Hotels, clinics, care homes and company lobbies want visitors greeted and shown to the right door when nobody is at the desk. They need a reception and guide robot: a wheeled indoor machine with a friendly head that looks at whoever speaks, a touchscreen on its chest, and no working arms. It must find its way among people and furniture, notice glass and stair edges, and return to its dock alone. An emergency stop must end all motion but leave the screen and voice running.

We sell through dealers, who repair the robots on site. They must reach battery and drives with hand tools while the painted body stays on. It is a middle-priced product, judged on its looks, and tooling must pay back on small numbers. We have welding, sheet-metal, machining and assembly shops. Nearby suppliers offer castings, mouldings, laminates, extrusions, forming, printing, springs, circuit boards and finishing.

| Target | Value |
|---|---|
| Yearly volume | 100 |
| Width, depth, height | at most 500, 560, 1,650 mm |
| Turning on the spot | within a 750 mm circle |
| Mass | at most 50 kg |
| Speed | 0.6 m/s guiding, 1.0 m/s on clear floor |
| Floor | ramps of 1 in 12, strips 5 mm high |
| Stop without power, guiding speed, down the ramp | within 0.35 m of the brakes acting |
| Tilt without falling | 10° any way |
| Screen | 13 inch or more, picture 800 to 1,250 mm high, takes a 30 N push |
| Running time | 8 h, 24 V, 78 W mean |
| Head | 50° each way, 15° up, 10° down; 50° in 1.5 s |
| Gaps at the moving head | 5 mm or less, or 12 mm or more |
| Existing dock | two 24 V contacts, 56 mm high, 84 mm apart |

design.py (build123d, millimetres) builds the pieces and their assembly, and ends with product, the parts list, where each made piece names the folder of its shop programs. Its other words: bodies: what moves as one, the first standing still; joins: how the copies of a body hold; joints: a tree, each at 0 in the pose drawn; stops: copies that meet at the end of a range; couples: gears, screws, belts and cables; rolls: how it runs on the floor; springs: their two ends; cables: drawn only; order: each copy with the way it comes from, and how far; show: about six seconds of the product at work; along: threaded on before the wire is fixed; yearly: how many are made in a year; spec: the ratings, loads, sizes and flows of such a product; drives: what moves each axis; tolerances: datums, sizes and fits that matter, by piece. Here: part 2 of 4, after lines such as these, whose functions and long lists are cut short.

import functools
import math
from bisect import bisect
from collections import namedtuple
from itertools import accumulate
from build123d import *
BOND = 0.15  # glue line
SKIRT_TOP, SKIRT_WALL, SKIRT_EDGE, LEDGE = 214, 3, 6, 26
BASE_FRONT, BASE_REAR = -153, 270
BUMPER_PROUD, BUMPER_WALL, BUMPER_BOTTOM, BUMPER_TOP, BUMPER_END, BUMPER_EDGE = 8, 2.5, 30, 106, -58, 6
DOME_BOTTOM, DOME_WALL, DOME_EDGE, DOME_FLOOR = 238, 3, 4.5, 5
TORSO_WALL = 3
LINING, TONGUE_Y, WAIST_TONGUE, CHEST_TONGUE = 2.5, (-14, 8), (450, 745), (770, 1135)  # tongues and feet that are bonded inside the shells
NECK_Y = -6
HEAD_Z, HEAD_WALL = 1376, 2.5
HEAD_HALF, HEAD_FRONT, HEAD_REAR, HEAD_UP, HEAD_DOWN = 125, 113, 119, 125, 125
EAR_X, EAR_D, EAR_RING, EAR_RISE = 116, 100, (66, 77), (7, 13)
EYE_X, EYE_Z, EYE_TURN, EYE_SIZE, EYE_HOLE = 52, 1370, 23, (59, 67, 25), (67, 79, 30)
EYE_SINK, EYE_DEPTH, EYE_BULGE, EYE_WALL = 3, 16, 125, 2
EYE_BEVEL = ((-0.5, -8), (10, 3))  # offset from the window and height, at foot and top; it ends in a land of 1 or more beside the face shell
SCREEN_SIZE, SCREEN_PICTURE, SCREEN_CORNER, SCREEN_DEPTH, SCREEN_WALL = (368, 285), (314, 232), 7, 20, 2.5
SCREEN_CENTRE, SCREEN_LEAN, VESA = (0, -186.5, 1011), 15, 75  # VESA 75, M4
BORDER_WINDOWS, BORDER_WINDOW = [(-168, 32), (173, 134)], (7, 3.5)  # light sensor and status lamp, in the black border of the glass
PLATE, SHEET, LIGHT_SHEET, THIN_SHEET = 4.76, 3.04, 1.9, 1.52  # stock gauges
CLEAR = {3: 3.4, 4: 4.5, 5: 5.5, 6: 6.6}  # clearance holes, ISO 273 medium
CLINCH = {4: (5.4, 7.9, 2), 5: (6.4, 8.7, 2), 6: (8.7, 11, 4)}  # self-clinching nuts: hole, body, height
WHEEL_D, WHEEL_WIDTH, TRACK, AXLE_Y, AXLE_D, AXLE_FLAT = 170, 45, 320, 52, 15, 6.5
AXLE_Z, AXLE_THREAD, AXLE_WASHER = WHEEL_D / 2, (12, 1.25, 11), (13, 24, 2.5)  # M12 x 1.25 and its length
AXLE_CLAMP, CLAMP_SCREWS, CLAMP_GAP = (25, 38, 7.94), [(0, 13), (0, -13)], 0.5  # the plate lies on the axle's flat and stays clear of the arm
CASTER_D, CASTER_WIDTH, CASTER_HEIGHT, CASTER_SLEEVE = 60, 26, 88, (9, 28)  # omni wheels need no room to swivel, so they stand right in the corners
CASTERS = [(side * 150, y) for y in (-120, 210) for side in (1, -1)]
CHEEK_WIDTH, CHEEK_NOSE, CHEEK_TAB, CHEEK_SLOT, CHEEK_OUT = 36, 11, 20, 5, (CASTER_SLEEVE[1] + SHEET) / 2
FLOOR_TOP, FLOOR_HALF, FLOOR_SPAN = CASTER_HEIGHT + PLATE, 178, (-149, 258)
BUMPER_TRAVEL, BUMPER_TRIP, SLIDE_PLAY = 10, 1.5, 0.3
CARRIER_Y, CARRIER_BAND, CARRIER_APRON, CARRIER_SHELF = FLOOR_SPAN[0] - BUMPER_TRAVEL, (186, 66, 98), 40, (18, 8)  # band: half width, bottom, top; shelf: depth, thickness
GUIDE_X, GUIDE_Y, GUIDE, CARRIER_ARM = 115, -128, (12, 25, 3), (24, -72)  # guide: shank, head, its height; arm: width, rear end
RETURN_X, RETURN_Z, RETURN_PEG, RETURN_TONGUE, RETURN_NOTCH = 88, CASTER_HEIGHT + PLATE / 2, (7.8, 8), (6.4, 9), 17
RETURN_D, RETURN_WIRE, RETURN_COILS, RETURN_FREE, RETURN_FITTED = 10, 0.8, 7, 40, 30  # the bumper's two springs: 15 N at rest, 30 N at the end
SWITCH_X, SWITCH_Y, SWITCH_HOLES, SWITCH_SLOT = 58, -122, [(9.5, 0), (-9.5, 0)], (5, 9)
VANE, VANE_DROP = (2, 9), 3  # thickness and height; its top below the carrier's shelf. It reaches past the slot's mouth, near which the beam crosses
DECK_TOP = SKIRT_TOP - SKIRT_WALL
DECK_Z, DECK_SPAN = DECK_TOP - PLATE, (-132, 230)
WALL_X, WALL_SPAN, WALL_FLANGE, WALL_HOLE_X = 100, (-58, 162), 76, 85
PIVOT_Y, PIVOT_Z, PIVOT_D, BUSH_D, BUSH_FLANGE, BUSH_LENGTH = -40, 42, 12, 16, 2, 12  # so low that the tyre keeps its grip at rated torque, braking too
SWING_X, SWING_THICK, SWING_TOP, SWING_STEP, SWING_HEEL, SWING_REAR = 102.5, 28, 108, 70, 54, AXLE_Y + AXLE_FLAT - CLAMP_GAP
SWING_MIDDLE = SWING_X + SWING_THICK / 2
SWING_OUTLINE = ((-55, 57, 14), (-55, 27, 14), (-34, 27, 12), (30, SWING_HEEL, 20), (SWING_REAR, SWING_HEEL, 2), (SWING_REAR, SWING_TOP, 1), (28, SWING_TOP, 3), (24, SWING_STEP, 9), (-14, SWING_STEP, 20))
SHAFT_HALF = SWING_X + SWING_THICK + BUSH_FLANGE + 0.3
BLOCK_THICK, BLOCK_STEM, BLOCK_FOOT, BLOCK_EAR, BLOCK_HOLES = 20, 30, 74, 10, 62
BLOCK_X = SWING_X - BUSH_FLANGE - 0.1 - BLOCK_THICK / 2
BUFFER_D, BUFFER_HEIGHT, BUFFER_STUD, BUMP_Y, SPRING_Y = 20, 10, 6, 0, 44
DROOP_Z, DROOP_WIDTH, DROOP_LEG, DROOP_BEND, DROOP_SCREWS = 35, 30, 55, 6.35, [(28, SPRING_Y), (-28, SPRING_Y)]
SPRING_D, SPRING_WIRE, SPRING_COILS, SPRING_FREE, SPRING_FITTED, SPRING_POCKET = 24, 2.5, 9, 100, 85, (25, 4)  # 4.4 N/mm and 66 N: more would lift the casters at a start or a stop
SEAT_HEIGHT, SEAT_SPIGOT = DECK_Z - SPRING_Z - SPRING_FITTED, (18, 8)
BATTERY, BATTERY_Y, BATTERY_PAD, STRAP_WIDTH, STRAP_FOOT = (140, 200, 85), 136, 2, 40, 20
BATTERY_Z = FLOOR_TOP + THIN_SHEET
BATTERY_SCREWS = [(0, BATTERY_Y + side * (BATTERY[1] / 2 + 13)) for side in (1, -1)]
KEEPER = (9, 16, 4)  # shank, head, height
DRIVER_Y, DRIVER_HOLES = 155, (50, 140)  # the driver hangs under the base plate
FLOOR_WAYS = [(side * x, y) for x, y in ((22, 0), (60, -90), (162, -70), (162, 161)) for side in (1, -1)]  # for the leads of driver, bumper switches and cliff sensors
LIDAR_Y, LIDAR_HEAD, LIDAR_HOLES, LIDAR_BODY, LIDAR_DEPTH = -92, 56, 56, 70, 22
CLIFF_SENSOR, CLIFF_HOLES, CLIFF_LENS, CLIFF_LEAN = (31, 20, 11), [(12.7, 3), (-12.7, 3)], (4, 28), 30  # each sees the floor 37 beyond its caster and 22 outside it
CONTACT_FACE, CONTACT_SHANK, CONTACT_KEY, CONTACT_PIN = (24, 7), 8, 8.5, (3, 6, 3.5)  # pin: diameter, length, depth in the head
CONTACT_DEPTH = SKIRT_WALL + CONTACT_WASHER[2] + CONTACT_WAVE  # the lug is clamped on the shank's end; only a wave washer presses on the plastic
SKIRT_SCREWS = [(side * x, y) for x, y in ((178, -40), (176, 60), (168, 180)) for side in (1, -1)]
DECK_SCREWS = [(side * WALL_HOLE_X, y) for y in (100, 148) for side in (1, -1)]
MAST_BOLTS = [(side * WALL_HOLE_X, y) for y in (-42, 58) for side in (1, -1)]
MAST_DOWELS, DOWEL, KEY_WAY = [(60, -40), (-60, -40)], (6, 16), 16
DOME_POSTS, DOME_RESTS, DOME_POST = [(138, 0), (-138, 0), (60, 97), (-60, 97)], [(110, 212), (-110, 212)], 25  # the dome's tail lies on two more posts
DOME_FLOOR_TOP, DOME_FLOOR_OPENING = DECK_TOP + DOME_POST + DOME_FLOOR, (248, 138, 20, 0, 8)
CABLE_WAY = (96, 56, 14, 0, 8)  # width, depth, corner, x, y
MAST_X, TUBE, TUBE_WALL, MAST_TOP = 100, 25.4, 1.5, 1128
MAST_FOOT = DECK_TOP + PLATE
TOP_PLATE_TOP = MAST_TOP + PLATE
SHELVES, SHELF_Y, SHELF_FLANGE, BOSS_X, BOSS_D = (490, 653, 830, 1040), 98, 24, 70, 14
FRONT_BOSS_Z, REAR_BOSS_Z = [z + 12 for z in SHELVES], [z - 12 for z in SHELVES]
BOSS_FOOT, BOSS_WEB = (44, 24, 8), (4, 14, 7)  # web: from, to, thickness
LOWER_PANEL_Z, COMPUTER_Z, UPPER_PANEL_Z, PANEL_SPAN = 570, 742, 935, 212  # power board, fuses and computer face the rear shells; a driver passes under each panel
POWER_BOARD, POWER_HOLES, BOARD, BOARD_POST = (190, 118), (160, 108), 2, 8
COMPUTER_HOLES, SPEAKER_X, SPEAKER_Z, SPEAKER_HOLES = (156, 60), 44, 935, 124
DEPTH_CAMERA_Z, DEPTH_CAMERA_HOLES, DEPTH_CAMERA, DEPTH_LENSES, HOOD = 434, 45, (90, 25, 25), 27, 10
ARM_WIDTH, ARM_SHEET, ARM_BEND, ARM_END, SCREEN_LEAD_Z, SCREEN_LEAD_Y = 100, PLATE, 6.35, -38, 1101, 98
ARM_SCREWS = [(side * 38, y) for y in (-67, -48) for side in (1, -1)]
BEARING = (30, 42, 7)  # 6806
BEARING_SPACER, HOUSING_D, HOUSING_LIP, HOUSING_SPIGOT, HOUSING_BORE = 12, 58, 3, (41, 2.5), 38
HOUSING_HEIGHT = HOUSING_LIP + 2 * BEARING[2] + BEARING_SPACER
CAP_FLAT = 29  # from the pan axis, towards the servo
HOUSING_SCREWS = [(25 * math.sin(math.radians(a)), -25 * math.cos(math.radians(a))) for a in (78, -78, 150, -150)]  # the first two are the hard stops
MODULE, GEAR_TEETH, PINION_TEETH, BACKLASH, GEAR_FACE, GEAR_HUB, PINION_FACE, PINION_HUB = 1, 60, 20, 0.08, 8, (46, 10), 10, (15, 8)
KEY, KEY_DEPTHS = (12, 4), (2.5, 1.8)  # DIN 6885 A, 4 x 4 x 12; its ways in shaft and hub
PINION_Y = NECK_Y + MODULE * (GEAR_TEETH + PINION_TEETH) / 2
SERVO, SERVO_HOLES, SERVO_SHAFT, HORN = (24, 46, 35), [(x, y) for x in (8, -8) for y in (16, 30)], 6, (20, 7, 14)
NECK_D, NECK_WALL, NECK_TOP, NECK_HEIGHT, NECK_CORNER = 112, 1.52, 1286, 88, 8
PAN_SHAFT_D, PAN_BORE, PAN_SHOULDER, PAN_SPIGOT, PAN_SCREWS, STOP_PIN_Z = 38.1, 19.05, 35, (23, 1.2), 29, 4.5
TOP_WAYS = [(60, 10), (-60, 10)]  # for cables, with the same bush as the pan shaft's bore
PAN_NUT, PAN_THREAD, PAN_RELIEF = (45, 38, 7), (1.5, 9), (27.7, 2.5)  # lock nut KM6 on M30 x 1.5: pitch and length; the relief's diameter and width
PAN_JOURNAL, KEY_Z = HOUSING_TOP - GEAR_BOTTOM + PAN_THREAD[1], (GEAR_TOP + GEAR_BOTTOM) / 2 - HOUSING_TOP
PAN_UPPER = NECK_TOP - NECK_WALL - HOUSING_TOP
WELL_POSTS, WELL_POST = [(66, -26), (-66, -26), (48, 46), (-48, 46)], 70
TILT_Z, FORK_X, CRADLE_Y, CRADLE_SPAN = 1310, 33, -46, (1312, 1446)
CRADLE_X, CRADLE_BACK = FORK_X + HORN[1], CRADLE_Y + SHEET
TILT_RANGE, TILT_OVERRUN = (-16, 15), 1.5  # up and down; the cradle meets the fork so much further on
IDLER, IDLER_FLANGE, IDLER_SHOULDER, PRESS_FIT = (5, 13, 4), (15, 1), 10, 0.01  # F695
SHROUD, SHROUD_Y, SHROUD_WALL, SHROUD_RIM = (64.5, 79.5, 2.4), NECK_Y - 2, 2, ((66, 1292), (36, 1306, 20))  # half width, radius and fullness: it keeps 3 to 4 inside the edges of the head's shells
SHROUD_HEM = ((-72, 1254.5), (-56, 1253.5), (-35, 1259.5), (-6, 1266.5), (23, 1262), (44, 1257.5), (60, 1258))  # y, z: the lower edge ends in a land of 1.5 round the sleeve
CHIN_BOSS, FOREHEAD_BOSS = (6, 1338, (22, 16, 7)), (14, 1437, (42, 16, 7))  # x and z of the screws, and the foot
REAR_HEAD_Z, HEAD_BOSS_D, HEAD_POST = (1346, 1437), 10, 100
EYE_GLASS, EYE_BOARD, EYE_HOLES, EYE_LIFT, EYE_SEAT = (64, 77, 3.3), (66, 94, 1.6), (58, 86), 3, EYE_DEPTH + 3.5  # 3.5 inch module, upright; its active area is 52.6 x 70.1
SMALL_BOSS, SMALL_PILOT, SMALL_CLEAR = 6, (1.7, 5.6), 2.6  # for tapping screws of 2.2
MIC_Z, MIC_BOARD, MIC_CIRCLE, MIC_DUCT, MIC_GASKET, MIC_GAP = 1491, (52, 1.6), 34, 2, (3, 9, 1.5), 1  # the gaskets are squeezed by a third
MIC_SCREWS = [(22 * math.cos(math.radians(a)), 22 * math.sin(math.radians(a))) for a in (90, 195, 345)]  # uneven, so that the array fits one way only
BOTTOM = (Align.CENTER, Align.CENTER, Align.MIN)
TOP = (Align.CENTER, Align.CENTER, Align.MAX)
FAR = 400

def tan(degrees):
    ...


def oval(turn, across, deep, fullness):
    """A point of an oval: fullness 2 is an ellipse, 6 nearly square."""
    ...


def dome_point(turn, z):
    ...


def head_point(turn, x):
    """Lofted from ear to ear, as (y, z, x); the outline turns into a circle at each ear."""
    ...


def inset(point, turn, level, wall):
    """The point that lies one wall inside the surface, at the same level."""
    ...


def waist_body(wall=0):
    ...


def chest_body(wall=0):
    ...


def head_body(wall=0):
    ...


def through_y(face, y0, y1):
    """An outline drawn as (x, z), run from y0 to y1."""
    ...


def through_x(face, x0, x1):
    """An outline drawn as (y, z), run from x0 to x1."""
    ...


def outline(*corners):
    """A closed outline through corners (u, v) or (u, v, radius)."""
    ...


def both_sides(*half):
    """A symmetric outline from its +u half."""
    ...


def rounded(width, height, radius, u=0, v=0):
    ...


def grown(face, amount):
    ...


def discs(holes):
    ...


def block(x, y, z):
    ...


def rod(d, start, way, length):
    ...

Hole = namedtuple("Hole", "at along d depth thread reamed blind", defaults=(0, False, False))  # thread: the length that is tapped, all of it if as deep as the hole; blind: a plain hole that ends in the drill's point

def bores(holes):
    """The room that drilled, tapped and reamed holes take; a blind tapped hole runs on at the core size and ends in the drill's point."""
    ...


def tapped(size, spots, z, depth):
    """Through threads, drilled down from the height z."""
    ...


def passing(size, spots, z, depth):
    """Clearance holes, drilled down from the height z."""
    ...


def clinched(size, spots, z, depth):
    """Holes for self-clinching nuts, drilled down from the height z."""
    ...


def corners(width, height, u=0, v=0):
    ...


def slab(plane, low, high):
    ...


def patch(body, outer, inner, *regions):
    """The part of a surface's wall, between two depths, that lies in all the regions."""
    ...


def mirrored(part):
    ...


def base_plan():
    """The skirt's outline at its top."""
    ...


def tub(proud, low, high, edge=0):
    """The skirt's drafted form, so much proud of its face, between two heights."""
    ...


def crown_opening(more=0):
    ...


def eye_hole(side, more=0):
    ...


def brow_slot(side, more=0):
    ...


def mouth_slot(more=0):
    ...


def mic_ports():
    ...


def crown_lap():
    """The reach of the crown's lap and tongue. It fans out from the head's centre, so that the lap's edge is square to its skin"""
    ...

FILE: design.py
def make_crown():
    with BuildPart() as crown:
        add(patch(head_body, 0, HEAD_WALL + 1, through_y(crown_opening(-BOND), -FAR, FAR)))
        add(patch(head_body, HEAD_WALL + BOND, HEAD_WALL + 1.8, crown_lap()))  # bonded under the face; the rear shell slides over it
        # a duct of its own for each microphone, and the bosses of the array
        for spots, z, d, (bore, depth) in ((mic_ports(), MIC_Z + MIC_GAP, MIC_GASKET[1], (MIC_DUCT, 20)), (MIC_SCREWS, MIC_Z, SMALL_BOSS, SMALL_PILOT)):
            add([rod(d, (x, y + NECK_Y, z), (0, 0, 1), 20) & head_body(0.6) for x, y in spots])
            add([rod(bore, (x, y + NECK_Y, z), (0, 0, 1), depth) for x, y in spots], mode=Mode.SUBTRACT)
    return crown.part


def make_microphone_gasket():
    """Seals a microphone to its duct"""
    return plain_ring(*MIC_GASKET)


@functools.cache
def eye_plane(side):
    """On the face at the eye's middle, Z pointing outward."""
    turn = math.radians(EYE_TURN)
    y = head_point(math.pi + (HEAD_Z - EYE_Z) / HEAD_UP, EYE_X)[0]
    return Plane((side * EYE_X, y, EYE_Z), x_dir=(math.cos(turn), side * math.sin(turn), 0), z_dir=(side * math.sin(turn), -math.cos(turn), 0))


def eye_ball(depth):
    return Solid.make_sphere(EYE_BULGE - depth).moved(Location((0, 0, -EYE_SINK - EYE_BULGE), (90, 0, -90)))


def eye_outline(more, z):
    width, height, corner = EYE_SIZE
    return Plane.XY.offset(z) * rounded(width + 2 * more, height + 2 * more, corner + more)


@functools.cache
def make_left_eye_bezel():
    at = eye_plane(1)
    with BuildPart(mode=Mode.PRIVATE) as opening:
        extrude(eye_outline(0, -30), amount=40)
        add(eye_ball(EYE_WALL + BOND), mode=Mode.SUBTRACT)
        extrude(eye_outline(-2, -30), amount=40)
        loft([eye_outline(*edge) for edge in EYE_BEVEL], ruled=True)
    with BuildPart() as bezel:
        extrude(at * eye_outline(9, -EYE_DEPTH), amount=20)  # flange
        extrude(at.offset(-EYE_DEPTH) * rounded(*EYE_BOARD[:2], 4, 0, EYE_LIFT), amount=EYE_WALL)  # plate and posts for the display
        for d, depth, mode in ((SMALL_BOSS, SMALL_PILOT[1] + 1.4, Mode.ADD), (*SMALL_PILOT, Mode.SUBTRACT)):
            with BuildSketch(at.offset(-EYE_SEAT)):
                with Locations(*corners(*EYE_HOLES, 0, EYE_LIFT)):
                    Circle(d / 2)
            extrude(amount=depth, mode=mode)
        add(head_body(HEAD_WALL + BOND), mode=Mode.INTERSECT)
        add(through_y(eye_hole(1, -BOND), -FAR, NECK_Y) & slab(at, -EYE_DEPTH + 1, 20) & head_body())
        add(opening.part.moved(at.location), mode=Mode.SUBTRACT)
    return bezel.part


def make_right_eye_bezel():
    return mirrored(make_left_eye_bezel())


def make_eye_window():
    with BuildPart() as window:
        extrude(eye_outline(-BOND, -30), amount=40)
        add(eye_ball(0), mode=Mode.INTERSECT)
        add(eye_ball(EYE_WALL), mode=Mode.SUBTRACT)
    return window.part


def face_insert(slot):
    """A dark plug in a slot of the face, on a flange that is bonded inside."""
    with BuildPart() as insert:
        add(patch(head_body, HEAD_WALL + BOND, HEAD_WALL + 1.8, through_y(slot(3), -FAR, NECK_Y)))
        add(patch(head_body, 0.6, HEAD_WALL + 1, through_y(slot(-BOND), -FAR, NECK_Y)))
    return insert.part


@functools.cache
def make_left_brow():
    return face_insert(functools.partial(brow_slot, 1))


def make_right_brow():
    return mirrored(make_left_brow())


def make_mouth():
    return face_insert(mouth_slot)


def make_ear():
    """Z points outward from the flat side of the head; a groove takes the LED ring and its lens."""
    (inner, outer), (rim, crest), wall = (d / 2 for d in EAR_RING), EAR_RISE, 1.6
    with BuildPart() as ear:
        with BuildSketch(Plane.XZ):
            with BuildLine():
                Polyline((inner, rim + 2), (inner, wall), (outer, wall), (outer, rim), (EAR_D / 2 - 2, 2.5), (EAR_D / 2, 1), (EAR_D / 2, 0), (inner - wall, 0), (inner - wall, rim + 2 - wall))
                TangentArc((0, crest - wall), (inner - wall, rim + 2 - wall), tangent=(1, 0))
                Line((0, crest - wall), (0, crest))
                TangentArc((0, crest), (inner, rim + 2), tangent=(1, 0))
            make_face()
        revolve(axis=Axis.Z)
        with Locations((0, -(inner + outer) / 2)):  # lead of the LED ring
            Cylinder(2, 2 * wall + 1, mode=Mode.SUBTRACT)
    return ear.part


def make_ear_lens():
    inner, outer = EAR_RING[0] / 2 + BOND / 2, EAR_RING[1] / 2 - BOND / 2
    with BuildPart() as lens:
        with BuildSketch(Plane.XZ):
            Polygon((inner, 4.2), (outer, 4.2), (outer, EAR_RISE[0] + 0.4), (inner, EAR_RISE[0] + 2.2), align=None)
        revolve(axis=Axis.Z)
    return lens.part


# ---------------------------------------------------------------- screen: Z points at the visitor, Y up, the glass at z = 0
SCREEN = Location(SCREEN_CENTRE, (90 - SCREEN_LEAN, 0, 0))


def screen_tray(wall, past=0):
    draft = 4
    with BuildPart(mode=Mode.PRIVATE) as tray:
        rim = grown(rounded(*SCREEN_SIZE, SCREEN_CORNER + 1), past * tan(draft) - wall)
        extrude(Plane.XY.offset(past) * rim, amount=wall - SCREEN_DEPTH - past, taper=draft)
        fillet(tray.faces().sort_by(Axis.Z)[0].edges(), 6 - wall)
    return tray.part


def screen_holes():
    return [Hole((x, y, -SCREEN_DEPTH), (0, 0, 1), d, SCREEN_WALL + 1) for x, y, d in (*((*spot, CLEAR[4]) for spot in corners(VESA, VESA)), (0, SCREEN_LEAD_Y, 18))]


def make_screen_housing():
    with BuildPart() as housing:
        add(screen_tray(0))
        add(screen_tray(SCREEN_WALL, 1), mode=Mode.SUBTRACT)
        add(bores(screen_holes()), mode=Mode.SUBTRACT)
    return housing.part


def make_touch_glass():
    """The display's cover glass is one pane; only its border is drawn"""
    with BuildPart() as glass:
        extrude(grown(rounded(*SCREEN_SIZE, SCREEN_CORNER + 1), -SCREEN_WALL - 0.7), amount=-3)
        Box(*SCREEN_PICTURE, 10, mode=Mode.SUBTRACT)
        with BuildSketch():
            with Locations(*BORDER_WINDOWS):
                SlotOverall(*BORDER_WINDOW)
        extrude(amount=-3, mode=Mode.SUBTRACT)
    return glass.part


def make_display():
    with BuildPart() as display:
        Box(*SCREEN_PICTURE, 3, align=TOP)
        with Locations((0, 0, -3)):
            Box(340, 258, SCREEN_DEPTH - SCREEN_WALL - 3, align=TOP)
        with Locations((0, 0, SCREEN_WALL - SCREEN_DEPTH)), GridLocations(VESA, VESA, 2, 2):
            Cylinder(2, 9, align=BOTTOM, mode=Mode.SUBTRACT)
    return display.part


# ---------------------------------------------------------------- helpers: sheet and turned work
def bent(thickness, radius, *line):
    """The section of bent sheet: line runs along one face, and the metal lies to its left."""
    ways = [(Vector(b) - Vector(a)).normalized() for a, b in zip(line, line[1:])]
    near, far = [], []
    for spot, before, after in zip(line, [ways[0], *ways], [*ways, ways[-1]]):
        turn = before.cross(after).Z
        other = Vector(spot) + Vector(-before.Y - after.Y, before.X + after.X) * (thickness / (1 + before.dot(after)))
        radii = [(radius + thickness,), (radius,)][:: 1 if turn > 0 else -1] if abs(turn) > 1e-6 else [(), ()]
        near.append((*spot, *radii[0]))
        far.append((other.X, other.Y, *radii[1]))
    return outline(*near, *reversed(far))


def prism(face, low, high):
    return extrude(Plane.XY.offset(low) * face, amount=high - low, dir=(0, 0, 1), mode=Mode.PRIVATE)


def turned(*section):
    """A body turned about Z from its half section, as (diameter, z) or (diameter, z, radius)."""
    return Solid.revolve(Plane.XZ * outline(*((d / 2, *rest) for d, *rest in section)), 360, Axis.Z)


def ring_section(bore, outside, height, edge=0.3):
    return [(bore, edge), (bore + 2 * edge, 0), (outside - 2 * edge, 0), (outside, edge), (outside, height - edge), (outside - 2 * edge, height), (bore + 2 * edge, height), (bore, height - edge)]


def facing(at, way, across=None):
    """The place of a piece whose Z points the given way."""
    return Plane(at, x_dir=across, z_dir=way).location


# ---------------------------------------------------------------- chassis
def block_screws():
    return corners(2 * BLOCK_X, BLOCK_HOLES, 0, PIVOT_Y)


def switch_screws():
    return [(side * SWITCH_X + u, SWITCH_Y + v) for side in (1, -1) for u, v in SWITCH_HOLES]


def guide_screws():
    return [(side * GUIDE_X, GUIDE_Y) for side in (1, -1)]


def lidar_screws():
    return corners(LIDAR_HOLES, LIDAR_HOLES, 0, LIDAR_Y)


def arm_spots(y):
    return [(side * SWING_MIDDLE, y) for side in (1, -1)]


def base_plate_holes():
    threads = {3: switch_screws(), 4: corners(*DRIVER_HOLES, 0, DRIVER_Y), 5: guide_screws() + BATTERY_SCREWS + block_screws() + DROOP_SCREWS, 6: arm_spots(BUMP_Y)}
    return [hole for size, spots in threads.items() for hole in tapped(size, spots, FLOOR_TOP, PLATE)]


def make_base_plate():
    """All that wears or fails in the base is screwed on from below."""
    well, shoulder, tongue, tip = WALL_X + 1.5, PIVOT_Y - 4, SWING_X + SWING_THICK, BUMP_Y + BUFFER_D / 2 + 1
    with BuildPart() as plate:
        with BuildSketch(Plane.XY.offset(CASTER_HEIGHT)):
            add(both_sides((FLOOR_HALF, FLOOR_SPAN[0], 34), (FLOOR_HALF, shoulder, 5), (tongue, shoulder, 4), (tongue, tip, 5), (well, tip, 3), (well, 144, 6), (FLOOR_HALF, 144, 5), (FLOOR_HALF, FLOOR_SPAN[1], 58)))
            with Locations(*((side * RETURN_X, CARRIER_Y + RETURN_FITTED) for side in (1, -1))):  # each bumper spring sits on a tongue in a notch
                Rectangle(RETURN_NOTCH, RETURN_FITTED, align=(Align.CENTER, Align.MAX), mode=Mode.SUBTRACT)
                add(both_sides((RETURN_TONGUE[0] / 2, -RETURN_TONGUE[1], 2), (RETURN_TONGUE[0] / 2, 0)))
            with Locations(*CASTERS), GridLocations(CASTER_SLEEVE[1] + CHEEK_SLOT - 0.2, 0, 2, 1):  # a cheek's tab lies on the slot's side toward the wheel, and weld fills the rest
                Rectangle(CHEEK_SLOT, CHEEK_TAB + 0.2, mode=Mode.SUBTRACT)
            with Locations((well, AXLE_Y), (-well, AXLE_Y)):  # ways for the motor leads
                RectangleRounded(58, 52, 6, mode=Mode.SUBTRACT)
            with Locations((0, LIDAR_Y)):  # the lidar's way out
                RectangleRounded(LIDAR_BODY + 6, LIDAR_BODY + 6, 10, mode=Mode.SUBTRACT)
            with Locations(*FLOOR_WAYS):
                Circle(PAN_BORE / 2, mode=Mode.SUBTRACT)
        extrude(amount=PLATE)
        add(bores(base_plate_holes()), mode=Mode.SUBTRACT)
    return plate.part


def caster_place(x, y, out=0):
    """On a caster's axis, so far outboard of its middle; X points to the robot's nearer end, and Y up."""
    end = math.copysign(1, y)
    return facing((x + math.copysign(1, x) * out, y, CASTER_D / 2), (end, 0, 0), (0, end, 0))


CLIFF_SEAT = Location(CLIFF_LENS, CLIFF_LEAN)


def cheek_holes():
    return tapped(3, [tuple((CLIFF_SEAT * Pos(spot)).position)[:2] for spot in CLIFF_HOLES], SHEET / 2, SHEET)


def caster_cheek(holes):
    """Its shoulders set the caster's height, and its tab is welded into the base plate."""
    top, half, tab = CASTER_HEIGHT - CASTER_D / 2, CHEEK_WIDTH / 2, CHEEK_TAB / 2
    with BuildPart() as cheek:
        with BuildSketch():
            add(both_sides((CHEEK_NOSE - 1, -CHEEK_NOSE, CHEEK_NOSE - 1), (half, top / 2, 20), (half, top), (tab, top), (tab, top + PLATE - 1, 1)))
            Circle(3.1, mode=Mode.SUBTRACT)
        extrude(amount=SHEET / 2, both=True)
        for bore in bores(holes):
            add(bore, mode=Mode.SUBTRACT)
    return cheek.part


def make_inner_caster_cheek():
    return caster_cheek([])


def make_outer_caster_cheek():
    return caster_cheek(cheek_holes())


def make_bumper_carrier():
    """Bonded inside the bumper. Its slotted arms slide under the base plate, its vanes enter the switches, and at the end its band lands on the plate's edge."""
    (half, low, high), (depth, thick), (width, end) = CARRIER_BAND, CARRIER_SHELF, CARRIER_ARM
    top, edge, outer, inner = CASTER_HEIGHT - SLIDE_PLAY, CARRIER_Y + depth, GUIDE_X + width / 2, GUIDE_X - width / 2
    root, tip = CARRIER_Y - 1, SWITCH_Y - BUMPER_TRIP
    with BuildPart() as carrier:
        add(through_y(both_sides((outer, CARRIER_APRON, 8), (outer + 12, low, 8), (half, low, 4), (half, high, 4)), -FAR, 0))
        add(tub(BUMPER_PROUD - BUMPER_WALL - BOND, BUMPER_BOTTOM, BUMPER_TOP), mode=Mode.INTERSECT)
        add(prism(grown(base_plan(), BASE_FRONT - CARRIER_Y), 0, SKIRT_TOP), mode=Mode.SUBTRACT)
        with BuildSketch(Plane.XY.offset(top)):
            add(both_sides((outer, root), (outer, end, 6), (inner, end, 6), (inner, edge, 6)))
            with Locations(*((x, y - SLIDE_PLAY - (BUMPER_TRAVEL + 1) / 2) for x, y in guide_screws())):
                SlotCenterToCenter(BUMPER_TRAVEL + 1, GUIDE[0] + 2 * SLIDE_PLAY, rotation=90, mode=Mode.SUBTRACT)
        extrude(amount=-thick)
        for side in (1, -1):
            add(prism(rounded(VANE[0], tip - root, 0.5, side * SWITCH_X, (root + tip) / 2), top - VANE_DROP - VANE[1], top - VANE_DROP))
            add(rod(RETURN_D + 2, (side * RETURN_X, CARRIER_Y, RETURN_Z), (0, 1, 0), RETURN_FITTED), mode=Mode.SUBTRACT)
            add(Solid.make_cone(RETURN_PEG[0] / 2, RETURN_PEG[0] / 2 - 0.8, RETURN_PEG[1], Plane((side * RETURN_X, CARRIER_Y, RETURN_Z), z_dir=(0, 1, 0))))
    return carrier.part


GUIDE_NECK = CARRIER_SHELF[1] + 2 * SLIDE_PLAY
GUIDE_LENGTH = GUIDE_NECK + GUIDE[2]
GUIDE_SECTION = [(CLEAR[5], 0), (GUIDE[0] - 1, 0), (GUIDE[0], 0.5), (GUIDE[0], GUIDE_NECK), (GUIDE[1] - 1, GUIDE_NECK), (GUIDE[1], GUIDE_NECK + 0.5), (GUIDE[1], GUIDE_LENGTH), (CLEAR[5], GUIDE_LENGTH)]


def make_bumper_guide():
    with BuildPart() as guide:
        add(turned(*GUIDE_SECTION))
    return guide.part


def make_bumper_spring():
    """The room that its coils take"""
    return plain_ring(RETURN_D - 2 * RETURN_WIRE, RETURN_D, RETURN_FITTED)


def wall_holes(side):
    return clinched(6, [(x, y) for x, y in MAST_BOLTS + DECK_SCREWS if x * side > 0], DECK_Z, SHEET)


@functools.cache
def make_left_chassis_wall():
    with BuildPart() as wall:
        add(through_y(bent(SHEET, SHEET, (WALL_X, FLOOR_TOP), (WALL_X, DECK_Z), (WALL_FLANGE, DECK_Z)), *WALL_SPAN))
        with BuildSketch(Plane.YZ.offset(WALL_X)):
            with Locations((AXLE_Y - 2, FLOOR_TOP)):  # room for the axle's nut
                RectangleRounded(44, 44, 12)
            with Locations((115, 150)):
                RectangleRounded(56, 56, 12)
        extrude(amount=-SHEET, mode=Mode.SUBTRACT)
        add(bores(wall_holes(1)), mode=Mode.SUBTRACT)
    return wall.part


def make_right_chassis_wall():
    return mirrored(make_left_chassis_wall())


def deck_holes():
    dowels = [Hole((x, y, DECK_TOP), (0, 0, -1), DOWEL[0] - 2 * PRESS_FIT, PLATE, reamed=True) for x, y in MAST_DOWELS]
    return tapped(4, SKIRT_SCREWS + DOME_POSTS + DOME_RESTS, DECK_TOP, PLATE) + tapped(3, lidar_screws(), DECK_TOP, PLATE) + dowels


def make_deck():
    with BuildPart() as deck:
        with BuildSketch(Plane.XY.offset(DECK_Z)):
            add(grown(base_plan(), -7))
            add(both_sides((FAR, DECK_SPAN[0]), (FAR, DECK_SPAN[1])), mode=Mode.INTERSECT)
            add(rounded(*CABLE_WAY), mode=Mode.SUBTRACT)
            add(rounded(120, 80, 14, 0, 170), mode=Mode.SUBTRACT)  # air for the battery
            add([rounded(100, 52, 12, side * WALL_X, LIDAR_Y - 2) for side in (1, -1)], mode=Mode.SUBTRACT)  # they take weight off the nose
            add(discs([(0, LIDAR_Y, LIDAR_HEAD + 3)]), mode=Mode.SUBTRACT)
            for size, spots in ((5, arm_spots(SPRING_Y)), (6, MAST_BOLTS + DECK_SCREWS)):
                with Locations(*spots):
                    Circle(CLEAR[size] / 2, mode=Mode.SUBTRACT)
        extrude(amount=PLATE)
        add(bores(deck_holes()), mode=Mode.SUBTRACT)
    return deck.part


def swing_arm_holes():
    return [Hole((x, SWING_REAR, AXLE_Z + z), (0, -1, 0), 5, 17, 14) for x, z in CLAMP_SCREWS]


def swing_to(face, y, z):
    """The arm's angle at which its level face, drawn at that height, meets the point y, z."""
    along, up = y - PIVOT_Y, z - PIVOT_Z
    return round(math.degrees(math.atan2(up, along) - math.asin((face - PIVOT_Z) / math.hypot(along, up))), 1)


def make_swing_arm():
    """The same on both sides; X runs through its middle. The axle's seat is open to the rear, where its flat stands out."""
    half = SWING_THICK / 2
    with BuildPart() as arm:
        with BuildSketch(Plane.YZ):
            add(outline(*SWING_OUTLINE))
        extrude(amount=half, both=True)
        for y, z, d in ((PIVOT_Y, PIVOT_Z, BUSH_D), (AXLE_Y, AXLE_Z, AXLE_D)):
            seat = turned((0, -half), (d + 1, -half), (d, 0.5 - half), (d, half - 0.5), (d + 1, half), (0, half))
            add(seat.moved(facing((0, y, z), (1, 0, 0), (0, 1, 0))), mode=Mode.SUBTRACT)
        with Locations((0, SPRING_Y, SWING_TOP)):
            Cylinder(SPRING_POCKET[0] / 2, SPRING_POCKET[1], align=TOP, mode=Mode.SUBTRACT)
        add(bores(swing_arm_holes()), mode=Mode.SUBTRACT)
    return arm.part


def axle_clamp_holes():
    return passing(5, CLAMP_SCREWS, AXLE_CLAMP[2], AXLE_CLAMP[2])


def make_axle_clamp():
    """Two screws at 4 N m press it on the flat with 8 kN, which holds 30 N m before an edge of the flat lifts."""
    with BuildPart() as clamp:
        with BuildSketch():
            RectangleRounded(*AXLE_CLAMP[:2], 4)
        extrude(amount=AXLE_CLAMP[2])
        add(bores(axle_clamp_holes()), mode=Mode.SUBTRACT)
    return clamp.part


def pivot_block_outline():
    stem, foot, ear = BLOCK_STEM / 2, BLOCK_FOOT / 2, CASTER_HEIGHT - BLOCK_EAR
    return both_sides((stem, PIVOT_Z - stem, 10), (stem, ear, 10), (foot, ear, 1), (foot, CASTER_HEIGHT, 1)).moved(Location((PIVOT_Y, 0)))


def pivot_block_holes():
    set_screw = Hole((0, PIVOT_Y + BLOCK_STEM / 2, PIVOT_Z), (0, -1, 0), 6, BLOCK_STEM / 2 - 4, BLOCK_STEM / 2 - 4)
    return [set_screw, *passing(5, [(0, PIVOT_Y + end * BLOCK_HOLES / 2) for end in (1, -1)], CASTER_HEIGHT, BLOCK_EAR)]


def make_pivot_block():
    """Hangs under the base plate; its set screw holds the cross shaft."""
    with BuildPart() as hanger:
        with BuildSketch(Plane.YZ):
            add(pivot_block_outline())
            add(discs([(PIVOT_Y, PIVOT_Z, PIVOT_D)]), mode=Mode.SUBTRACT)
        extrude(amount=BLOCK_THICK / 2, both=True)
        chamfer([e for e in hanger.edges().filter_by(GeomType.CIRCLE) if e.is_closed], 0.5)
        add(bores(pivot_block_holes()), mode=Mode.SUBTRACT)
    return hanger.part


def droop_stop_holes():
    return tapped(6, arm_spots(SPRING_Y), DROOP_Z, PLATE)


def make_droop_stop():
    """A hat under the base plate; each foot carries the buffer on which an arm's heel lands."""
    reach = SWING_X + SWING_THICK
    line = [(reach, DROOP_Z), (DROOP_LEG, DROOP_Z), (DROOP_LEG, CASTER_HEIGHT), (-DROOP_LEG, CASTER_HEIGHT), (-DROOP_LEG, DROOP_Z), (-reach, DROOP_Z)]
    with BuildPart() as stop:
        add(through_y(bent(PLATE, DROOP_BEND, *line), SPRING_Y - DROOP_WIDTH / 2, SPRING_Y + DROOP_WIDTH / 2))
        add(bores(passing(5, DROOP_SCREWS, CASTER_HEIGHT, PLATE) + droop_stop_holes()), mode=Mode.SUBTRACT)
    return stop.part


CROSS_SHAFT_D, SHAFT_CHAMFER = PIVOT_D - 0.04, 0.8


def cross_shaft_holes():
    return [Hole((0, 0, side * SHAFT_HALF), (0, 0, -side), 6, 17, 13) for side in (1, -1)]


def make_cross_shaft():
    with BuildPart() as shaft:
        Cylinder(CROSS_SHAFT_D / 2, 2 * SHAFT_HALF)
        chamfer(shaft.edges().filter_by(GeomType.CIRCLE), SHAFT_CHAMFER)
        add(bores(cross_shaft_holes()), mode=Mode.SUBTRACT)
    return shaft.part


SEAT_LENGTH = SEAT_HEIGHT + SEAT_SPIGOT[1]
SEAT_SECTION = [(0, 0), (SPRING_D, 0), (SPRING_D + 1, 0.5), (SPRING_D + 1, SEAT_HEIGHT), (SEAT_SPIGOT[0], SEAT_HEIGHT), (SEAT_SPIGOT[0], SEAT_LENGTH - 2), (SEAT_SPIGOT[0] - 4, SEAT_LENGTH), (0, SEAT_LENGTH)]
SEAT_HOLES = [Hole((0, 0, 0), (0, 0, 1), 5, 16, 13)]


def make_spring_seat():
    with BuildPart() as seat:
        add(turned(*SEAT_SECTION))
        add(bores(SEAT_HOLES), mode=Mode.SUBTRACT)
    return seat.part


def make_wheel_spring():
    """The room that its coils take"""
    with BuildPart() as spring:
        Cylinder(SPRING_D / 2, SPRING_FITTED, align=BOTTOM)
        Cylinder(SPRING_D / 2 - SPRING_WIRE, SPRING_FITTED, align=BOTTOM, mode=Mode.SUBTRACT)
    return spring.part

def make_battery_tray():
    half, reach = BATTERY[0] / 2 + THIN_SHEET + 0.5, BATTERY[1] / 2 + STRAP_FOOT + 2
    with BuildPart() as tray:
        add(through_y(bent(THIN_SHEET, THIN_SHEET, (-half, FLOOR_TOP + 24), (-half, FLOOR_TOP), (half, FLOOR_TOP), (half, FLOOR_TOP + 24)), BATTERY_Y - reach, BATTERY_Y + reach))
        add(bores(passing(5, BATTERY_SCREWS, BATTERY_Z, THIN_SHEET)), mode=Mode.SUBTRACT)
    return tray.part


def make_battery_strap():
    """Its front foot is a fork that slides under the keeper; with the rear screw out, it draws the battery through the hatch."""
    half, top = BATTERY[1] / 2 + 0.5, BATTERY_Z + BATTERY[2] + BATTERY_PAD
    line = [(-half - STRAP_FOOT, BATTERY_Z), (-half, BATTERY_Z), (-half, top), (half, top), (half, BATTERY_Z), (half + STRAP_FOOT, BATTERY_Z)]
    with BuildPart() as strap:
        add(through_x(bent(THIN_SHEET, THIN_SHEET, *((BATTERY_Y + y, z) for y, z in line)), -STRAP_WIDTH / 2, STRAP_WIDTH / 2))
        add(bores(passing(5, BATTERY_SCREWS[:1], BATTERY_Z + THIN_SHEET, THIN_SHEET)), mode=Mode.SUBTRACT)
        with BuildSketch(Plane.XY.offset(BATTERY_Z)):
            with Locations((0, BATTERY_SCREWS[1][1] - STRAP_FOOT / 2 + 0.5)):
                SlotCenterToCenter(STRAP_FOOT, KEEPER[0] + 1, rotation=90)
        extrude(amount=THIN_SHEET, mode=Mode.SUBTRACT)
    return strap.part


KEEPER_SECTION = [(CLEAR[5], 0), (KEEPER[0], 0), (KEEPER[0], THIN_SHEET + 0.3), (KEEPER[1] - 3, THIN_SHEET + 0.3), (KEEPER[1], KEEPER[2] - 1), (KEEPER[1], KEEPER[2]), (CLEAR[5], KEEPER[2])]


def make_strap_keeper():
    with BuildPart() as keeper:
        add(turned(*KEEPER_SECTION))
    return keeper.part


def make_battery_pad():
    with BuildPart() as pad:
        with BuildSketch():
            RectangleRounded(STRAP_WIDTH - 2, BATTERY[1] - 20, 3)
        extrude(amount=BATTERY_PAD + 1)  # squeezed by a third
    return pad.part


CONTACT_SECTION = [
    (0, -CONTACT_DEPTH), (CONTACT_SHANK - 0.6, -CONTACT_DEPTH), (CONTACT_SHANK, 0.3 - CONTACT_DEPTH), (CONTACT_SHANK, 0),
    (CONTACT_FACE[0], 0), (CONTACT_FACE[0], CONTACT_FACE[1] - 1), (CONTACT_FACE[0] - 2, CONTACT_FACE[1]), (0, CONTACT_FACE[1]),
]
CONTACT_HOLES = [Hole((0, 0, -CONTACT_DEPTH), (0, 0, 1), 4, 9, 7.5), Hole((0, CONTACT_KEY, 0), (0, 0, 1), CONTACT_PIN[0], CONTACT_PIN[2], blind=True)]  # the pin keeps it from turning


def make_dock_contact():
    with BuildPart() as contact:
        add(turned(*CONTACT_SECTION))
        add(bores(CONTACT_HOLES), mode=Mode.SUBTRACT)
    return contact.part


def dome_plan(z, wall):
    edge = [inset(dome_point, 2 * math.pi * k / 48 + 1.3, z, wall) for k in range(48)]
    return Face(Wire([Edge.make_spline([(p.X, p.Y) for p in edge], periodic=True, parameters=list(range(49)))]))


def dome_floor_outlines():
    """The ledge under the dome's rim, and the spigot inside its wall."""
    return dome_plan(DOME_BOTTOM, 0.8), dome_plan(DOME_FLOOR_TOP, DOME_WALL + BOND)


def make_dome_floor():
    """The dome's trimmed rim stands in the rebate of its edge, which sets the dome's height."""
    ledge, spigot = dome_floor_outlines()
    with BuildPart() as floor:
        add(prism(ledge, DOME_FLOOR_TOP - DOME_FLOOR, DOME_BOTTOM - BOND))
        add(prism(spigot, DOME_BOTTOM - BOND, DOME_FLOOR_TOP))
        with BuildSketch(Plane.XY.offset(DOME_FLOOR_TOP)):
            add(rounded(*DOME_FLOOR_OPENING))
            with Locations(*DOME_POSTS):
                Circle(CLEAR[4] / 2)
        extrude(amount=-DOME_FLOOR, mode=Mode.SUBTRACT)
    return floor.part


# ---------------------------------------------------------------- mast
def make_mast_foot():
    with BuildPart() as foot:
        with BuildSketch(Plane.XY.offset(DECK_TOP)):
            add(both_sides((98, -54, 10), (120, -24, 10), (120, 24, 10), (98, 48, 20), (98, 70, 10)))
            add(rounded(*CABLE_WAY), mode=Mode.SUBTRACT)
            with Locations(*MAST_BOLTS):
                Circle(CLEAR[6] / 2, mode=Mode.SUBTRACT)
            with Locations((MAST_X, 0), (-MAST_X, 0)):  # the tubes breathe through these
                Circle(3, mode=Mode.SUBTRACT)
            with Locations(MAST_DOWELS[0]):
                Circle(DOWEL[0] / 2 + 0.1, mode=Mode.SUBTRACT)
            with Locations(MAST_DOWELS[1]):
                SlotOverall(DOWEL[0] + 3, DOWEL[0] + 0.2, mode=Mode.SUBTRACT)
        extrude(amount=PLATE)
    return foot.part


def make_upright():
    with BuildPart() as tube:
        with BuildSketch():
            RectangleRounded(TUBE, TUBE, 2 * TUBE_WALL)
            RectangleRounded(TUBE - 2 * TUBE_WALL, TUBE - 2 * TUBE_WALL, TUBE_WALL, mode=Mode.SUBTRACT)
        extrude(amount=MAST_TOP - MAST_FOOT)
    return tube.part


def shelf_holes():
    return [Hole((side * BOSS_X, SHELF_Y, REAR_BOSS_Z[0] - SHELVES[0]), (0, -1, 0), CLINCH[4][0], LIGHT_SHEET) for side in (1, -1)]


def make_shelf():
    """Its front flange stands up for the front shells, its rear flange hangs down for the back shells."""
    inner = SHELF_Y - LIGHT_SHEET
    with BuildPart() as shelf:
        add(through_x(bent(LIGHT_SHEET, LIGHT_SHEET, (-SHELF_Y, SHELF_FLANGE), (-SHELF_Y, 0), (inner, 0), (inner, LIGHT_SHEET - SHELF_FLANGE)), -FAR, FAR))
        add(prism(both_sides((85, -FAR), (85, -88), (120, -45, 20), (120, 45, 20), (85, 88), (85, FAR)), -50, 50), mode=Mode.INTERSECT)
        with BuildSketch():
            RectangleRounded(136, 146, 16)
            with Locations((MAST_X, 0), (-MAST_X, 0)):
                RectangleRounded(TUBE + 0.4, TUBE + 0.4, 2 * TUBE_WALL)
            with Locations(*MAST_BOLTS):  # for the key
                Circle(KEY_WAY / 2)
            with Locations((0, 80)), GridLocations(24, 0, 5, 1):  # for the ties that take the cables' weight off their plugs
                Circle(2.5)
        extrude(amount=LIGHT_SHEET, mode=Mode.SUBTRACT)
        add([rod(CLEAR[4], (side * BOSS_X, -FAR, FRONT_BOSS_Z[0] - SHELVES[0]), (0, 1, 0), FAR) for side in (1, -1)], mode=Mode.SUBTRACT)
        add(bores(shelf_holes()), mode=Mode.SUBTRACT)
    return shelf.part


def speaker_screws():
    return corners(2 * SPEAKER_X, SPEAKER_HOLES, 0, SPEAKER_Z - UPPER_PANEL_Z)


def lower_panel_holes():
    return tapped(3, corners(*POWER_HOLES) + corners(*COMPUTER_HOLES), SHEET, SHEET)


def upper_panel_holes():
    return tapped(3, speaker_screws(), SHEET, SHEET)


def board_panel(height, window, holes):
    with BuildPart() as panel:
        with BuildSketch():
            RectangleRounded(PANEL_SPAN, height, 6)
            RectangleRounded(*window, 10, mode=Mode.SUBTRACT)
        extrude(amount=SHEET)
        add(bores(holes), mode=Mode.SUBTRACT)
    return panel.part


def make_lower_panel():
    return board_panel(120, (132, 88), lower_panel_holes())


def make_upper_panel():
    return board_panel(142, (134, 100), upper_panel_holes())


def make_camera_plate():
    with BuildPart() as plate:
        with BuildSketch():
            add(both_sides((34, -12, 4), (34, SHELVES[0] + 16 - DEPTH_CAMERA_Z, 4)))
            with Locations((DEPTH_CAMERA_HOLES / 2, 0), (-DEPTH_CAMERA_HOLES / 2, 0)):
                Circle(CLEAR[3] / 2, mode=Mode.SUBTRACT)
            Circle(7, mode=Mode.SUBTRACT)
        extrude(amount=LIGHT_SHEET)
    return plate.part


def top_plate_holes():
    housing = [(x, y + NECK_Y) for x, y in HOUSING_SCREWS]
    return tapped(4, housing + WELL_POSTS, TOP_PLATE_TOP, PLATE)


def make_top_plate():
    with BuildPart() as plate:
        with BuildSketch(Plane.XY.offset(MAST_TOP)):
            add(both_sides((56, -95, 10), (120, -24, 10), (120, 24, 10), (56, 82, 10)))
            add(discs([(0, NECK_Y, HOUSING_SPIGOT[0] + 0.2), (0, PINION_Y, SERVO_SHAFT + 3)]), mode=Mode.SUBTRACT)
            add(discs([(*spot, PAN_BORE) for spot in TOP_WAYS]), mode=Mode.SUBTRACT)
            add(discs([(*spot, KEY_WAY) for spot in MAST_BOLTS]), mode=Mode.SUBTRACT)  # a straight driver goes down through these and the shelves
            with Locations(*ARM_SCREWS):
                Circle(CLEAR[5] / 2, mode=Mode.SUBTRACT)
            with Locations(*((x, y + PINION_Y) for x, y in SERVO_HOLES)):
                Circle(CLEAR[3] / 2, mode=Mode.SUBTRACT)
        extrude(amount=PLATE)
        add(bores(top_plate_holes()), mode=Mode.SUBTRACT)
    return plate.part


def shell_boss(body, wall, d, feet, spots, y, way):
    """Two posts at (x, z) on a web, from the frame at y to the front (-1) or rear (+1), with feet that follow the shell's inside.
    It is screwed to the frame first, and the shell is bonded onto its feet there, so the glue line takes up what frame and shell stray.
    A rear one has wells for screws from outside; a front one takes tapping screws from the frame."""
    (x0, z0), (x1, z1) = spots
    with BuildPart() as boss:
        add([through_y(foot, *sorted((y, way * FAR))) for foot in feet])
        add(body(wall + BOND + LINING), mode=Mode.SUBTRACT)
        add([rod(d, (x, y, z), (0, way, 0), 150) for x, z in spots])
        add(through_y(rounded(x1 - x0 + BOSS_WEB[2], z1 - z0 + BOSS_WEB[2], 1, (x0 + x1) / 2, (z0 + z1) / 2), *sorted(y + way * v for v in BOSS_WEB[:2])))
        add(body(wall + BOND), mode=Mode.INTERSECT)
        for bore, start, depth in ((CLEAR[4], 0, 10), (8.8, 3, 150)) if way > 0 else ((3.3, 0, 14),):
            add([rod(bore, (x, y + way * start, z), (0, way, 0), depth) for x, z in spots], mode=Mode.SUBTRACT)
    return boss.part


def torso_boss(body, z, way):
    spots = [(-BOSS_X, z), (BOSS_X, z)]
    return shell_boss(body, TORSO_WALL, BOSS_D, [rounded(*BOSS_FOOT, *spot) for spot in spots], spots, way * SHELF_Y, way)


def face_boss(x, z, foot):
    return shell_boss(head_body, HEAD_WALL, HEAD_BOSS_D, [rounded(*foot, 0, z)], [(-x, z), (x, z)], CRADLE_Y, -1)


def make_lower_waist_boss():
    return torso_boss(waist_body, FRONT_BOSS_Z[0], -1)


def make_upper_waist_boss():
    return torso_boss(waist_body, FRONT_BOSS_Z[1], -1)


def make_lower_chest_boss():
    return torso_boss(chest_body, FRONT_BOSS_Z[2], -1)


def make_upper_chest_boss():
    return torso_boss(chest_body, FRONT_BOSS_Z[3], -1)


def make_lower_rear_waist_boss():
    return torso_boss(waist_body, REAR_BOSS_Z[0], 1)


def make_upper_rear_waist_boss():
    return torso_boss(waist_body, REAR_BOSS_Z[1], 1)


def make_lower_back_boss():
    return torso_boss(chest_body, REAR_BOSS_Z[2], 1)


def make_upper_back_boss():
    return torso_boss(chest_body, REAR_BOSS_Z[3], 1)


def make_chin_boss():
    return face_boss(*CHIN_BOSS)


def make_forehead_boss():
    return face_boss(*FOREHEAD_BOSS)


def make_rear_head_boss():
    return shell_boss(head_body, HEAD_WALL, BOSS_D, [rounded(*BOSS_FOOT, 0, z) for z in REAR_HEAD_Z], [(0, z) for z in REAR_HEAD_Z], CRADLE_BACK + HEAD_POST, 1)


def on_screen(x, y, z):
    return (SCREEN * Pos(x, y, z)).position


def screen_arm_holes():
    return clinched(5, ARM_SCREWS, TOP_PLATE_TOP + ARM_SHEET, ARM_SHEET)


def make_screen_arm():
    """Screwed from under the top plate, it draws out through the niche with head and collar in place."""
    foot, top = on_screen(0, -VESA / 2 - 14, -SCREEN_DEPTH), TOP_PLATE_TOP + ARM_SHEET
    knee = foot.Y + (top - foot.Z) * tan(SCREEN_LEAN)
    with BuildPart() as arm:
        add(through_x(bent(ARM_SHEET, ARM_BEND, (ARM_END, top), (knee, top), (foot.Y, foot.Z)), -ARM_WIDTH / 2, ARM_WIDTH / 2))
        add(bores(screen_arm_holes()), mode=Mode.SUBTRACT)
        with BuildSketch(Plane(SCREEN).offset(-SCREEN_DEPTH)):
            with GridLocations(VESA, VESA, 2, 2):
                Circle(2.5)
            with Locations((0, SCREEN_LEAD_Y)):
                Circle(9)
        extrude(amount=-ARM_SHEET, mode=Mode.SUBTRACT)
    return arm.part


# ---------------------------------------------------------------- neck
HOUSING_SECTION = [
    (HOUSING_BORE, -HOUSING_SPIGOT[1]), (HOUSING_SPIGOT[0] - 1, -HOUSING_SPIGOT[1]), (HOUSING_SPIGOT[0], 0.5 - HOUSING_SPIGOT[1]), (HOUSING_SPIGOT[0], 0),
    (HOUSING_D, 0), (HOUSING_D, HOUSING_HEIGHT - 0.5), (HOUSING_D - 1, HOUSING_HEIGHT),
    (BEARING[1] + 1, HOUSING_HEIGHT), (BEARING[1], HOUSING_HEIGHT - 0.5), (BEARING[1], HOUSING_LIP), (HOUSING_BORE, HOUSING_LIP),
]
HOUSING_HOLES = passing(4, HOUSING_SCREWS, HOUSING_HEIGHT, HOUSING_HEIGHT)


def make_pan_housing():
    with BuildPart() as housing:
        add(turned(*HOUSING_SECTION))
        add(bores(HOUSING_HOLES), mode=Mode.SUBTRACT)
    return housing.part


def make_bearing_cap():
    """Its flat leaves the pan servo room to be set into mesh."""
    with BuildPart() as cap:
        with BuildSketch():
            Circle(HOUSING_D / 2 + 1)
            with Locations((0, CAP_FLAT)):
                Rectangle(HOUSING_D, HOUSING_D, align=(Align.CENTER, Align.MIN), mode=Mode.SUBTRACT)
            Circle(HOUSING_BORE / 2 + 1, mode=Mode.SUBTRACT)
            with Locations(*HOUSING_SCREWS):
                Circle(CLEAR[4] / 2, mode=Mode.SUBTRACT)
        extrude(amount=THIN_SHEET)
    return cap.part


INNER_SPACER_SECTION = ring_section(BEARING[0] + 0.2, PAN_SHOULDER - 1, BEARING_SPACER)
OUTER_SPACER_SECTION = ring_section(HOUSING_BORE, BEARING[1] - 0.2, BEARING_SPACER)


def make_inner_spacer():
    with BuildPart() as spacer:
        add(turned(*INNER_SPACER_SECTION))
    return spacer.part


def make_outer_spacer():
    with BuildPart() as spacer:
        add(turned(*OUTER_SPACER_SECTION))
    return spacer.part


PAN_SHAFT_SECTION = [  # z = 0 at the shoulder on the upper bearing
    (PAN_BORE, -PAN_JOURNAL), (BEARING[0] - 2, -PAN_JOURNAL), (BEARING[0], 1 - PAN_JOURNAL), (BEARING[0], 0), (PAN_SHOULDER - 1, 0), (PAN_SHOULDER - 1, 0.6), (PAN_SHAFT_D, 0.6),
    (PAN_SHAFT_D, PAN_UPPER), (PAN_SPIGOT[0], PAN_UPPER), (PAN_SPIGOT[0], PAN_UPPER + PAN_SPIGOT[1]), (PAN_BORE, PAN_UPPER + PAN_SPIGOT[1]),
]


def neck_screws():
    return corners(PAN_SCREWS / math.sqrt(2), PAN_SCREWS / math.sqrt(2))


def pan_shaft_holes():
    pin = Hole((0, -PAN_SHAFT_D / 2, STOP_PIN_Z), (0, 1, 0), 4 - 2 * PRESS_FIT, (PAN_SHAFT_D - PAN_BORE) / 2 + 1, reamed=True)
    return [pin, *(Hole((x, y, PAN_UPPER), (0, 0, -1), 4, 12, 9) for x, y in neck_screws())]


def key_floor():
    return Plane((BEARING[0] / 2 - KEY_DEPTHS[0], 0, KEY_Z), x_dir=(0, 0, 1), z_dir=(1, 0, 0))


def make_pan_shaft():
    """The nut on its lower end clamps gear, spacers and both inner rings against its shoulder."""
    with BuildPart() as shaft:
        add(turned(*PAN_SHAFT_SECTION))
        with BuildSketch(Plane.XY.offset(PAN_THREAD[1] - PAN_JOURNAL)):
            Circle(PAN_SHAFT_D / 2)
            Circle(PAN_RELIEF[0] / 2, mode=Mode.SUBTRACT)
        extrude(amount=PAN_RELIEF[1], mode=Mode.SUBTRACT)
        with BuildSketch(key_floor()):
            SlotOverall(*KEY)
        extrude(amount=KEY[1], mode=Mode.SUBTRACT)
        add(bores(pan_shaft_holes()), mode=Mode.SUBTRACT)
    return shaft.part


def involute_wheel(teeth):
    """Spur teeth of 20 degrees, the first on +X."""
    pitch, angle = MODULE * teeth / 2, math.radians(20)
    base, root, tip = pitch * math.cos(angle), pitch - 1.25 * MODULE, pitch + MODULE
    involute = lambda a: math.tan(a) - a
    half = lambda r: (math.pi * MODULE / 2 - BACKLASH) / (2 * pitch) + involute(angle) - involute(math.acos(min(base / r, 1)))
    polar = lambda r, a: (r * math.cos(a), r * math.sin(a))
    start, edges = max(base, root), []
    for k in range(teeth):
        middle, after = 2 * math.pi * k / teeth, 2 * math.pi * (k + 1) / teeth
        for side in (-1, 1):
            edges.append(Edge.make_three_point_arc(*(polar(r, middle + side * half(r)) for r in (start, (start + tip) / 2, tip))))
            if start > root:
                edges.append(Edge.make_line(*(polar(r, middle + side * half(r)) for r in (root, start))))
        edges.append(Edge.make_three_point_arc(*(polar(tip, middle + side * half(tip)) for side in (-1, 0, 1))))
        edges.append(Edge.make_three_point_arc(*(polar(root, a) for a in (middle + half(root), (middle + after) / 2, after - half(root)))))
    return Face(Wire(edges))


def gear_blank(teeth, face, hub, bore):
    """The toothed face lies at z = 0, and the hub points to +Z."""
    return [(bore, 0.4), (bore + 0.8, 0), (MODULE * (teeth + 2), 0), (MODULE * (teeth + 2), face), (hub[0], face), (hub[0], face + hub[1] - 0.5), (hub[0] - 1, face + hub[1]), (bore, face + hub[1])]


GEAR_SECTION = gear_blank(GEAR_TEETH, GEAR_FACE, GEAR_HUB, BEARING[0] + 0.03)
PINION_SECTION = gear_blank(PINION_TEETH, PINION_FACE, PINION_HUB, SERVO_SHAFT)
PINION_HOLES = [Hole((PINION_HUB[0] / 2, 0, PINION_FACE + PINION_HUB[1] / 2), (-1, 0, 0), 3, 5.5, 5.5)]


def spur_gear(teeth, face, section, cuts):
    with BuildPart() as gear:
        add(prism(involute_wheel(teeth), 0, face))
        with Locations((0, 0, face)):
            Cylinder(section[4][0] / 2, section[-1][1] - face, align=BOTTOM)
        add(turned(*((d + 2 * (k in (2, 3)), z) for k, (d, z) in enumerate(section))), mode=Mode.INTERSECT)
        add(cuts, mode=Mode.SUBTRACT)
    return gear.part


def make_pan_gear():
    keyway = block((0, BEARING[0] / 2 + KEY_DEPTHS[1]), (-KEY[1] / 2, KEY[1] / 2), (0, GEAR_FACE + GEAR_HUB[1]))
    return spur_gear(GEAR_TEETH, GEAR_FACE, GEAR_SECTION, keyway)


def make_pan_pinion():
    return spur_gear(PINION_TEETH, PINION_FACE, PINION_SECTION, bores(PINION_HOLES))


NECK_HOLES = [Hole((x, y, -NECK_WALL), (0, 0, 1), CLEAR[4], NECK_WALL + 1) for x, y in neck_screws()]


def make_neck_sleeve():
    """A cup; the inside of its floor lies at z = 0, and it is fitted upside down."""
    with BuildPart() as sleeve:
        with BuildSketch(Plane.XZ):
            add(bent(NECK_WALL, NECK_CORNER - NECK_WALL, (PAN_SPIGOT[0] / 2 + 0.1, -NECK_WALL), (NECK_D / 2, -NECK_WALL), (NECK_D / 2, NECK_HEIGHT - NECK_WALL)))
        revolve(axis=Axis.Z)
        add(bores(NECK_HOLES), mode=Mode.SUBTRACT)
    return sleeve.part


def shroud_form(wall):
    half, radius, fullness = SHROUD
    profile = [oval(math.pi * k / 12, half - wall, radius - wall, fullness) for k in range(13)]
    with BuildPart(mode=Mode.PRIVATE) as form:
        with BuildSketch(Plane.XZ):
            with BuildLine():
                Spline(*profile, tangents=((0, 1), (0, -1)))
                Line(profile[-1], profile[0])
            make_face()
        revolve(axis=Axis.X)
    return form.part.moved(Location((0, SHROUD_Y, TILT_Z)))


def make_neck_shroud():
    """A bowl round the tilt axis, hung on the sleeve's shoulder. Chin and nape sweep over it, so that no finger gets in at any tilt."""
    bore, top, low = NECK_D + 2 * BOND, NECK_TOP + BOND, NECK_TOP - NECK_HEIGHT
    with BuildPart() as shroud:
        add(through_y(both_sides((SHROUD_RIM[0][0], low), *SHROUD_RIM), -FAR, FAR))
        add(shroud_form(SHROUD_WALL), mode=Mode.SUBTRACT)
        add(rod(bore + 2 * SHROUD_WALL, (0, NECK_Y, low), (0, 0, 1), NECK_HEIGHT - 1))  # hub
        add(shroud_form(0), mode=Mode.INTERSECT)
        with Locations((0, NECK_Y)):
            add(turned((0, low), (bore, low), (bore, top, NECK_CORNER + BOND), (0, top)), mode=Mode.SUBTRACT)
        add(rod(NECK_D - 4, (0, NECK_Y, low), (0, 0, 1), NECK_HEIGHT), mode=Mode.SUBTRACT)
        with BuildSketch(Plane.YZ):
            with BuildLine():
                Spline(*SHROUD_HEM)
                Polyline(SHROUD_HEM[-1], (SHROUD_HEM[-1][0], low), (SHROUD_HEM[0][0], low), SHROUD_HEM[0])
            make_face()
        extrude(amount=NECK_D, both=True, mode=Mode.SUBTRACT)
    return shroud.part


def tilt_servo_screws():
    return [(NECK_Y + y, TILT_Z + x) for x, y in SERVO_HOLES]


FORK_HOLES = [Hole((-FORK_X - SHEET, NECK_Y, TILT_Z), (1, 0, 0), 4, SHEET, SHEET)]


def tilted(y, z, angle):
    """Where a point of the head lies at that tilt."""
    arm = Vector(0, y - NECK_Y, z - TILT_Z).rotate(Axis.X, angle)
    return NECK_Y + arm.Y, TILT_Z + arm.Z


def make_neck_fork():
    """Each cheek has a horn that stops the cradle's back looking up, and a ledge that stops its lower edge looking down."""
    outside, top, rear, low = FORK_X + SHEET, TILT_Z + 15, NECK_Y + 37, NECK_TOP - 1
    horn = [tilted(CRADLE_BACK, TILT_Z + rise, TILT_RANGE[0] - TILT_OVERRUN) for rise in (22, 12)]
    ledge = [tilted(CRADLE_Y + back, CRADLE_SPAN[0], TILT_RANGE[1] + TILT_OVERRUN) for back in (10, -2)]
    cheek = outline((ledge[1][0], low), (rear, low), (rear, top, 5), (NECK_Y - 4, top, 6), (NECK_Y - 18, horn[0][1], 3), *horn, (*ledge[0], 2), ledge[1])
    with BuildPart() as fork:
        add(through_y(bent(SHEET, SHEET, (-outside, HEAD_Z), (-outside, NECK_TOP), (outside, NECK_TOP), (outside, HEAD_Z)), -FAR, FAR))
        add(through_x(cheek, -FAR, FAR), mode=Mode.INTERSECT)
        with BuildSketch(Plane.YZ.offset(FORK_X)):
            add(discs([(NECK_Y, TILT_Z, HORN[0] + 1), *((y, z, CLEAR[3]) for y, z in tilt_servo_screws())]))
        extrude(amount=SHEET, mode=Mode.SUBTRACT)
        with BuildSketch(Plane.XY.offset(NECK_TOP)):
            add(discs([(0, NECK_Y, PAN_BORE + 0.4), *((x, y + NECK_Y, CLEAR[4]) for x, y in neck_screws())]))
        extrude(amount=SHEET, mode=Mode.SUBTRACT)
        add(bores(FORK_HOLES), mode=Mode.SUBTRACT)
    return fork.part


def horn_screws():
    return corners(HORN[2] / math.sqrt(2), HORN[2] / math.sqrt(2))
